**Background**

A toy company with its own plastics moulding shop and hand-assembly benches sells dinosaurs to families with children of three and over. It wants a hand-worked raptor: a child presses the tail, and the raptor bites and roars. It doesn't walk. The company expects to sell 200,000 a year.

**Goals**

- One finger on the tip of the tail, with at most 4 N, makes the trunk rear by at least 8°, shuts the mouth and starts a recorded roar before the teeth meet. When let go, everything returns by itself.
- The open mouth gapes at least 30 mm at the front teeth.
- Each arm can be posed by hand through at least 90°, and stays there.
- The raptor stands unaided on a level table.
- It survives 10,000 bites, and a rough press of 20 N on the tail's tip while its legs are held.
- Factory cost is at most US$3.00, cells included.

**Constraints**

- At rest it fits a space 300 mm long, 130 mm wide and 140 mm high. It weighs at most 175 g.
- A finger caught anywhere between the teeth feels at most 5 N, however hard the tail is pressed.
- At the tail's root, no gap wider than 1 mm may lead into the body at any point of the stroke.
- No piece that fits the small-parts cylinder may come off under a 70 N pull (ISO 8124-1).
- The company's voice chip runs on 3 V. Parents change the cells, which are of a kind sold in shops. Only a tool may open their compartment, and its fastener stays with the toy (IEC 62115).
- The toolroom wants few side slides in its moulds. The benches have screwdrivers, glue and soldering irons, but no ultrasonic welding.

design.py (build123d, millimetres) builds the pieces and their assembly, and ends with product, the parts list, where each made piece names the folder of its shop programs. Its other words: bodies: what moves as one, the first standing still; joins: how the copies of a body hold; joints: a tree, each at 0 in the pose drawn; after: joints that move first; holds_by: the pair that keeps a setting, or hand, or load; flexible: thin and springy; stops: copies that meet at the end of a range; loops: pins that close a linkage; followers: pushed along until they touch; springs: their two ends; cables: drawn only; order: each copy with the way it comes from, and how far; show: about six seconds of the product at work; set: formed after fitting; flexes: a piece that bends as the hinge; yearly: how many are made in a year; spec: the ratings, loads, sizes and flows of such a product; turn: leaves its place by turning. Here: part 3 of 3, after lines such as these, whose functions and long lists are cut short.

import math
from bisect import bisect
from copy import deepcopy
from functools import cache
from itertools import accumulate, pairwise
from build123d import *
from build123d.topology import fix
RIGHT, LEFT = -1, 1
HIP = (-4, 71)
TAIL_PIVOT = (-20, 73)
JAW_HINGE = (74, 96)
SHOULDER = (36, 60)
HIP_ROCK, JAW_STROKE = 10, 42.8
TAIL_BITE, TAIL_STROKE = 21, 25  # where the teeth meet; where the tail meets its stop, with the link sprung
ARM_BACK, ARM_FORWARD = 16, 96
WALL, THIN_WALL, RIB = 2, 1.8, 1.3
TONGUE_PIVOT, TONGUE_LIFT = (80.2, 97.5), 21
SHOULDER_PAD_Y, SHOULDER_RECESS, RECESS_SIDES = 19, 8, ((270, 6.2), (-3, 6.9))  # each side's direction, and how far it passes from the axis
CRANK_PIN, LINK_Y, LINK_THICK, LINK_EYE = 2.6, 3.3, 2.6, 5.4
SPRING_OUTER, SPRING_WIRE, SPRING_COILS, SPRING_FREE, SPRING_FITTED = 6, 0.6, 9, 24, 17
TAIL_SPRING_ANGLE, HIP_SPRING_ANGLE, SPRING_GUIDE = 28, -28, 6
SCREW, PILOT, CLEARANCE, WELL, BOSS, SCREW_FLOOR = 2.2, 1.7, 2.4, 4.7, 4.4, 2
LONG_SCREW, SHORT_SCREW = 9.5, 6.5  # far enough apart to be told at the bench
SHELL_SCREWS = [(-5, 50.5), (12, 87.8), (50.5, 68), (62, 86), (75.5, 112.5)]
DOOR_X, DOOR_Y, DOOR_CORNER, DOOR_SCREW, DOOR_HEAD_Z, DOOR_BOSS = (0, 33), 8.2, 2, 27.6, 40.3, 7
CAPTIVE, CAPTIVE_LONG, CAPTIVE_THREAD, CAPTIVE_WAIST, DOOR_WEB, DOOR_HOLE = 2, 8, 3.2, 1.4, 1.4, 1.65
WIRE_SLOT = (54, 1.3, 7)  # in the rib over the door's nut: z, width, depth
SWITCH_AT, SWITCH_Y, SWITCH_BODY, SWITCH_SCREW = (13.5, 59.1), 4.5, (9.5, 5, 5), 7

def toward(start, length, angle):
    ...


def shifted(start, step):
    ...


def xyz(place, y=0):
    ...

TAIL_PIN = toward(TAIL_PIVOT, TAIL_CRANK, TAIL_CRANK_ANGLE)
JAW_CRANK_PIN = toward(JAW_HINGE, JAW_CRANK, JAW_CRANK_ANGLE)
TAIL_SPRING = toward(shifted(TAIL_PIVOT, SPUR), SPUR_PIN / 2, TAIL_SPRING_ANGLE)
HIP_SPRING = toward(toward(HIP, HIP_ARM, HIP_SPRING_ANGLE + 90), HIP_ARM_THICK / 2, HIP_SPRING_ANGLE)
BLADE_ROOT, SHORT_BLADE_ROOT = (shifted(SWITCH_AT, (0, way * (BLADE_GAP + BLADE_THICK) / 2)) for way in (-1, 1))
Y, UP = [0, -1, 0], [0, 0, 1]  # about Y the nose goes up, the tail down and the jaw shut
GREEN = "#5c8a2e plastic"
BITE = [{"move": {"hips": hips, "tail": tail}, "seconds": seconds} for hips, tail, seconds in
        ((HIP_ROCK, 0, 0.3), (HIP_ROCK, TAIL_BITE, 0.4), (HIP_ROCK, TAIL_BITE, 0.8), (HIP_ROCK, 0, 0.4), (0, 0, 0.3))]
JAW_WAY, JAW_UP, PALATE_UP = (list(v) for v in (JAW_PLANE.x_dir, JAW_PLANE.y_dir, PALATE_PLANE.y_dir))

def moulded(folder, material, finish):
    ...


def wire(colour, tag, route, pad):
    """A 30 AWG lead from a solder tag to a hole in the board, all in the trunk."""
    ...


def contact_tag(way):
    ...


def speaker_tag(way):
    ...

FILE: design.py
def switch_tag(way):
    return xyz(shifted(SWITCH_AT, (SWITCH_BODY[0] + 3, 0.9 * way)), SWITCH_Y + SWITCH_BODY[1] / 2)


def spring_ends(start, angle):
    return xyz(start), xyz(toward(start, SPRING_FITTED, angle))


product = {
    "name": "Tail-triggered biting raptor toy",
    "yearly": 200000,
    "pieces": {
        "Right shell": moulded("right_shell", "ABS", GREEN),
        "Left shell": moulded("left_shell", "ABS", GREEN),
        "Right tail half": moulded("right_tail_half", "ABS", GREEN),
        "Left tail half": moulded("left_tail_half", "ABS", GREEN),
        "Right outer leg": moulded("right_outer_leg", "ABS", GREEN),
        "Right inner leg": moulded("right_inner_leg", "ABS", GREEN),
        "Left outer leg": moulded("left_outer_leg", "ABS", GREEN),
        "Left inner leg": moulded("left_inner_leg", "ABS", GREEN),
        "Right arm": moulded("right_arm", "TPE", GREEN),
        "Left arm": moulded("left_arm", "TPE", GREEN),
        "Tongue": moulded("tongue", "TPE", "#d8485a plastic"),
        "Crest": moulded("crest", "TPE", "#d5452b plastic"),
        "Jaw": moulded("jaw", "ABS", "#e8dcd6 plastic"),
        "Upper teeth": moulded("upper_teeth", "PVC", "white plastic"),
        "Throat": moulded("throat", "ABS", GREEN),
        "Tail lever": moulded("tail_lever", "acetal (POM)", "white plastic"),
        "Jaw link": moulded("jaw_link", "acetal (POM)", "white plastic"),
        "Jaw lever": moulded("jaw_lever", "acetal (POM)", "white plastic"),
        "Hip shaft": moulded("hip_shaft", "acetal (POM)", "white plastic"),
        "Cell holder": moulded("cell_holder", "ABS", GREEN),
        "Door": moulded("door", "ABS", GREEN),
        "Spring": {"folder": "spring", "material": "spring steel", "finish": "spring steel"},
        "Contact": {"folder": "contact", "material": "phosphor bronze", "finish": "nickel", "flexible": True, "set": True},
        "Sound board": {"folder": "sound_board", "material": "FR4", "finish": "green plastic"},
        "Speaker": {"bought": "speaker 20 mm 64 ohm 0.25 W", "finish": "black plastic", "grams": 2.5},
        "Switch": {"bought": "leaf switch, normally open, 16 V 0.5 A", "finish": "black plastic", "grams": 0.4},
        "Switch blade": {"bought": "leaf switch, normally open, 16 V 0.5 A", "material": "phosphor bronze", "finish": "phosphor bronze", "grams": 0.1, "flexible": True},
        "Switch contact": {"bought": "leaf switch, normally open, 16 V 0.5 A", "material": "phosphor bronze", "finish": "phosphor bronze", "grams": 0.06, "flexible": True},
        "Cell": {"bought": "LR44 alkaline button cell 1.5 V", "finish": "nickel", "grams": 2},
        "Jaw pin": {"bought": "ISO2338 2x14"},
        "Tongue pin": {"bought": "ISO2338 2x14"},
        "Long screw": {"bought": f"TAPPING {SCREW}x{LONG_SCREW}"},
        "Short screw": {"bought": f"TAPPING {SCREW}x{SHORT_SCREW}"},
        "Switch screw": {"bought": f"TAPPING {SCREW}x{LONG_SCREW}"},
        "Door screw": {"bought": "captive pan head screw M2x8 with waisted shank, cross recess", "material": "steel", "finish": "zinc steel", "grams": 0.2,
                       "threads": [{"male": True, "d": CAPTIVE, "pitch": 0.4, "from": [0, 0, CAPTIVE_THREAD - CAPTIVE_LONG], "to": [0, 0, -CAPTIVE_LONG]}]},
        "Nut": {"bought": "ISO4032 M2"},
    },
    "bodies": {
        "legs": ["Hip shaft-1", "Right inner leg-1", "Right outer leg-1", "Left inner leg-1", "Left outer leg-1", "Long screw-6", "Long screw-7", "Short screw-1", "Short screw-2"],
        "trunk": ["Right shell-1", "Left shell-1", "Upper teeth-1", "Throat-1", "Crest-1", "Jaw pin-1", "Tongue pin-1", "Spring-1", "Spring-2", "Cell holder-1", "Contact-1", "Contact-2",
                  "Cell-1", "Cell-2", "Door-1", "Nut-1", "Door screw-1", "Sound board-1", "Speaker-1", "Switch-1", "Switch screw-1", "Short screw-4",
                  *(f"Long screw-{k + 1}" for k in range(len(SHELL_SCREWS)))],
        "tail": ["Tail lever-1", "Right tail half-1", "Left tail half-1"],
        "link": ["Jaw link-1"],
        "jaw": ["Jaw lever-1", "Jaw-1", "Short screw-3"],
        "tongue": ["Tongue-1"],
        "right arm": ["Right arm-1"],
        "left arm": ["Left arm-1"],
        "blade": ["Switch blade-1"],
        "contact blade": ["Switch contact-1"],
    },
    "joins": [
        ["Right tail half-1", "Left tail half-1", "glue"],
        ["Right outer leg-1", "Right inner leg-1", "glue"],
        ["Left outer leg-1", "Left inner leg-1", "glue"],
        ["Upper teeth-1", "Right shell-1", "glue"],
        ["Contact-1", "Cell holder-1", "stake"],
        ["Contact-2", "Cell holder-1", "stake"],
    ],
    "joints": [
        {"name": "hips", "type": "hinge", "on": "legs", "moves": "trunk", "at": xyz(HIP), "axis": Y, "range": [0, HIP_ROCK]},
        {"name": "tail", "type": "hinge", "on": "trunk", "moves": "tail", "at": xyz(TAIL_PIVOT), "axis": Y, "range": [0, TAIL_BITE], "after": {"hips": HIP_ROCK}},
        {"name": "link", "type": "hinge", "on": "tail", "moves": "link", "at": xyz(TAIL_PIN, LINK_Y + LINK_THICK / 2), "axis": Y},
        {"name": "jaw", "type": "hinge", "on": "trunk", "moves": "jaw", "at": xyz(JAW_HINGE), "axis": Y, "range": [0, JAW_STROKE], "after": {"hips": HIP_ROCK}},
        {"name": "tongue", "type": "hinge", "on": "trunk", "moves": "tongue", "at": xyz(TONGUE_PIVOT), "axis": Y, "range": [0, TONGUE_LIFT]},
        *({"name": f"{name} shoulder", "type": "hinge", "on": "trunk", "moves": f"{name} arm", "at": xyz(SHOULDER, side * (SHOULDER_PAD_Y - WALL / 2)), "axis": Y,
           "range": [-ARM_BACK, ARM_FORWARD], "holds_by": [f"{name.title()} arm-1", f"{name.title()} shell-1"]} for name, side in (("right", RIGHT), ("left", LEFT))),
        {"name": "blade", "type": "hinge", "on": "trunk", "moves": "blade", "at": xyz(BLADE_ROOT, SWITCH_Y + SWITCH_BODY[1] / 2), "axis": [0, 1, 0], "range": [0, 12], "flexes": "Switch blade-1"},
        {"name": "contact blade", "type": "hinge", "on": "trunk", "moves": "contact blade", "at": xyz(SHORT_BLADE_ROOT, SWITCH_Y + SWITCH_BODY[1] / 2),
         "axis": [0, 1, 0], "range": [0, 8], "flexes": "Switch contact-1"},
    ],
    "loops": [{"between": ["link", "jaw"], "at": xyz(JAW_CRANK_PIN, LINK_Y + LINK_THICK / 2), "axis": Y}],
    "followers": [
        {"joint": "blade", "between": ["Switch blade-1", "Tail lever-1"], "toward": -1},
        {"joint": "contact blade", "between": ["Switch contact-1", "Switch blade-1"], "toward": -1},
        {"joint": "tongue", "between": ["Tongue-1", "Jaw-1"], "toward": -1},
    ],
    "stops": [
        *({"joint": "hips", "at": at, "between": ["Right shell-1", "Right inner leg-1"]} for at in (0, HIP_ROCK)),
        {"joint": "tail", "at": 0, "between": ["Right tail half-1", "Right shell-1"]},
        {"joint": "tail", "at": TAIL_BITE, "between": ["Jaw-1", "Upper teeth-1"]},
        {"joint": "jaw", "at": 0, "between": ["Jaw lever-1", "Right shell-1"]},
        {"joint": "tongue", "at": 0, "between": ["Tongue-1", "Throat-1"]},
        {"joint": "tongue", "at": TONGUE_LIFT, "between": ["Tongue-1", "Upper teeth-1"]},
        *({"joint": f"{name.lower()} shoulder", "at": at, "between": [f"{name} arm-1", f"{name} shell-1"]} for name in ("Right", "Left") for at in (-ARM_BACK, ARM_FORWARD)),
    ],
    "springs": [
        {"copy": "Spring-1", "from": ["tail", spring_ends(TAIL_SPRING, TAIL_SPRING_ANGLE)[0]], "to": ["trunk", spring_ends(TAIL_SPRING, TAIL_SPRING_ANGLE)[1]]},
        {"copy": "Spring-2", "from": ["legs", spring_ends(HIP_SPRING, HIP_SPRING_ANGLE)[0]], "to": ["trunk", spring_ends(HIP_SPRING, HIP_SPRING_ANGLE)[1]]},
    ],
    # One rail: 3 V from two LR44 cells of 10 ohm together, 1 uA asleep and 27 mA at the peaks of a roar, which leaves the chip 2.7 V (2.35 on part-used cells).
    # Red and black bring it from the contacts to the board, through the slot in the right shell's rib. The switch (blue pair) pulls the voice chip's
    # trigger up; the chip's own bridge drives the speaker (yellow pair), whose coil matches it. No lead crosses a joint.
    "cables": [
        wire("red", contact_tag(-1), [(2.5, -2.5, 55.3), (3, -6, 54.2), (13, -6.3, 54), (24, -6.3, WIRE_SLOT[0]), (29, -6.3, WIRE_SLOT[0]), (32, -6, 57)], "cell+"),
        wire("black", contact_tag(1), [(24.3, -2.5, 55.3), (25, -5, WIRE_SLOT[0]), (29.5, -5, WIRE_SLOT[0]), (34.5, -5, 57)], "cell-"),
        wire("blue", switch_tag(1), [(29, 5.5, 61), (31.5, -3, 67)], "switch1"),
        wire("blue", switch_tag(-1), [(30, 6, 59), (34.5, -3, 66)], "switch2"),
        wire("yellow", speaker_tag(1), [(41.5, -3.5, 58.5), (43.5, -3.5, 61)], "speaker+"),
        wire("yellow", speaker_tag(-1), [(39, -3, 57), (41.5, -2.5, 63)], "speaker-"),
    ],
    "order": [
        {"group": "holder", "steps": [
            {"put": ["Cell holder-1"]},
            {"put": ["Nut-1"], "from": UP, "travel": 15},
            {"put": ["Contact-1", "Contact-2"], "from": [0, 0, -1], "travel": 22}]},
        {"group": "tail", "steps": [
            {"put": ["Right tail half-1"]},
            {"put": ["Tail lever-1"], "from": [0, 1, 0], "travel": 25},
            {"put": ["Left tail half-1"], "from": [0, 1, 0], "travel": 25}]},
        {"group": "throat", "steps": [
            {"put": ["Throat-1"]},
            {"put": ["Tongue-1"], "from": [0, 0, -1], "travel": 15}]},
        {"group": "left side", "steps": [
            {"put": ["Left shell-1"]},
            {"put": ["Left arm-1"], "from": [0, 1, 0], "travel": 15}]},
        {"group": "left leg", "steps": [
            {"put": ["Left inner leg-1"]},
            {"put": ["Left outer leg-1"], "from": [0, 1, 0], "travel": 30},
            {"put": ["Short screw-2"], "from": [0, -1, 0], "travel": 20}]},
        {"put": ["Right shell-1"]},
        {"put": ["Right arm-1"], "from": [0, -1, 0], "travel": 15},
        {"put": ["Hip shaft-1"], "from": [0, 1, 0], "travel": 35},
        {"put": ["@tail"], "from": [0, 1, 0], "travel": 30},
        {"put": ["Spring-1", "Spring-2"], "from": [0, 1, 0], "travel": 25},
        # The sound set is soldered and tried on the bench, and goes in as one
        {"put": ["Sound board-1", "@holder", "Speaker-1", "Switch-1", "Switch blade-1", "Switch contact-1"], "from": [0, 1, 0], "travel": 25},
        {"put": ["Short screw-4", "Switch screw-1"], "from": [0, 1, 0], "travel": 25},
        {"put": ["Jaw pin-1", "Tongue pin-1"], "from": [0, 1, 0], "travel": 20},
        {"put": ["Jaw lever-1"], "from": [0, 1, 0], "travel": 20},
        {"put": ["Jaw link-1"], "from": [0, 1, 0], "travel": 20},
        {"put": ["@throat"], "from": [0, 1, 0], "travel": 20},
        {"put": ["Crest-1"], "from": [0, 1, 0], "travel": 20},
        {"put": ["@left side"], "from": [0, 1, 0], "travel": 30},
        {"put": [f"Long screw-{k + 1}" for k in range(len(SHELL_SCREWS))], "from": [0, 1, 0], "travel": 35},
        {"put": ["Upper teeth-1"], "path": [[-3 * v for v in PALATE_UP], [45, 0, 9]]},
        {"put": ["Jaw-1"], "from": JAW_WAY, "travel": 45},
        {"put": ["Short screw-3"], "from": [-v for v in JAW_UP], "travel": 12},
        {"put": ["Cell-1"], "from": [0, 0, -1], "travel": 20},
        {"put": ["Cell-2"], "from": [0, 0, -1], "travel": 20},
        {"put": ["Door-1"], "turn": {"at": [DOOR_X[0], 0, 40.5], "axis": [0, 1, 0], "angle": 14}, "path": [[1.4, 0, -0.4], [0, 0, -15]]},
        {"put": ["Door screw-1"], "from": [0, 0, -1], "travel": 14},  # screwed through the door's web, and on into the nut
        {"put": ["Right inner leg-1"], "from": [0, -1, 0], "travel": 25},
        {"put": ["Long screw-6"], "from": [0, -1, 0], "travel": 20},
        {"put": ["Right outer leg-1"], "from": [0, -1, 0], "travel": 30},
        {"put": ["Short screw-1"], "from": [0, 1, 0], "travel": 20},
        {"put": ["@left leg"], "from": [0, 1, 0], "travel": 40},
        {"put": ["Long screw-7"], "from": [0, 1, 0], "travel": 20},
    ],
    # One hand holds the legs. At the tail's tip, 0.7 to 0.9 N rears the trunk, and 1.1 to 2.4 N then shuts the jaw and closes the switch.
    "show": [
        {"move": {"right shoulder": 50, "left shoulder": 30}, "seconds": 0.6},
        *BITE,
        {"move": {"right shoulder": 20, "left shoulder": 60}, "seconds": 0.6},
        *BITE,
        {"move": {"right shoulder": 0, "left shoulder": 0}, "seconds": 0.6},
    ],
    "spec": {"grams": 156, "volts": 3},
}
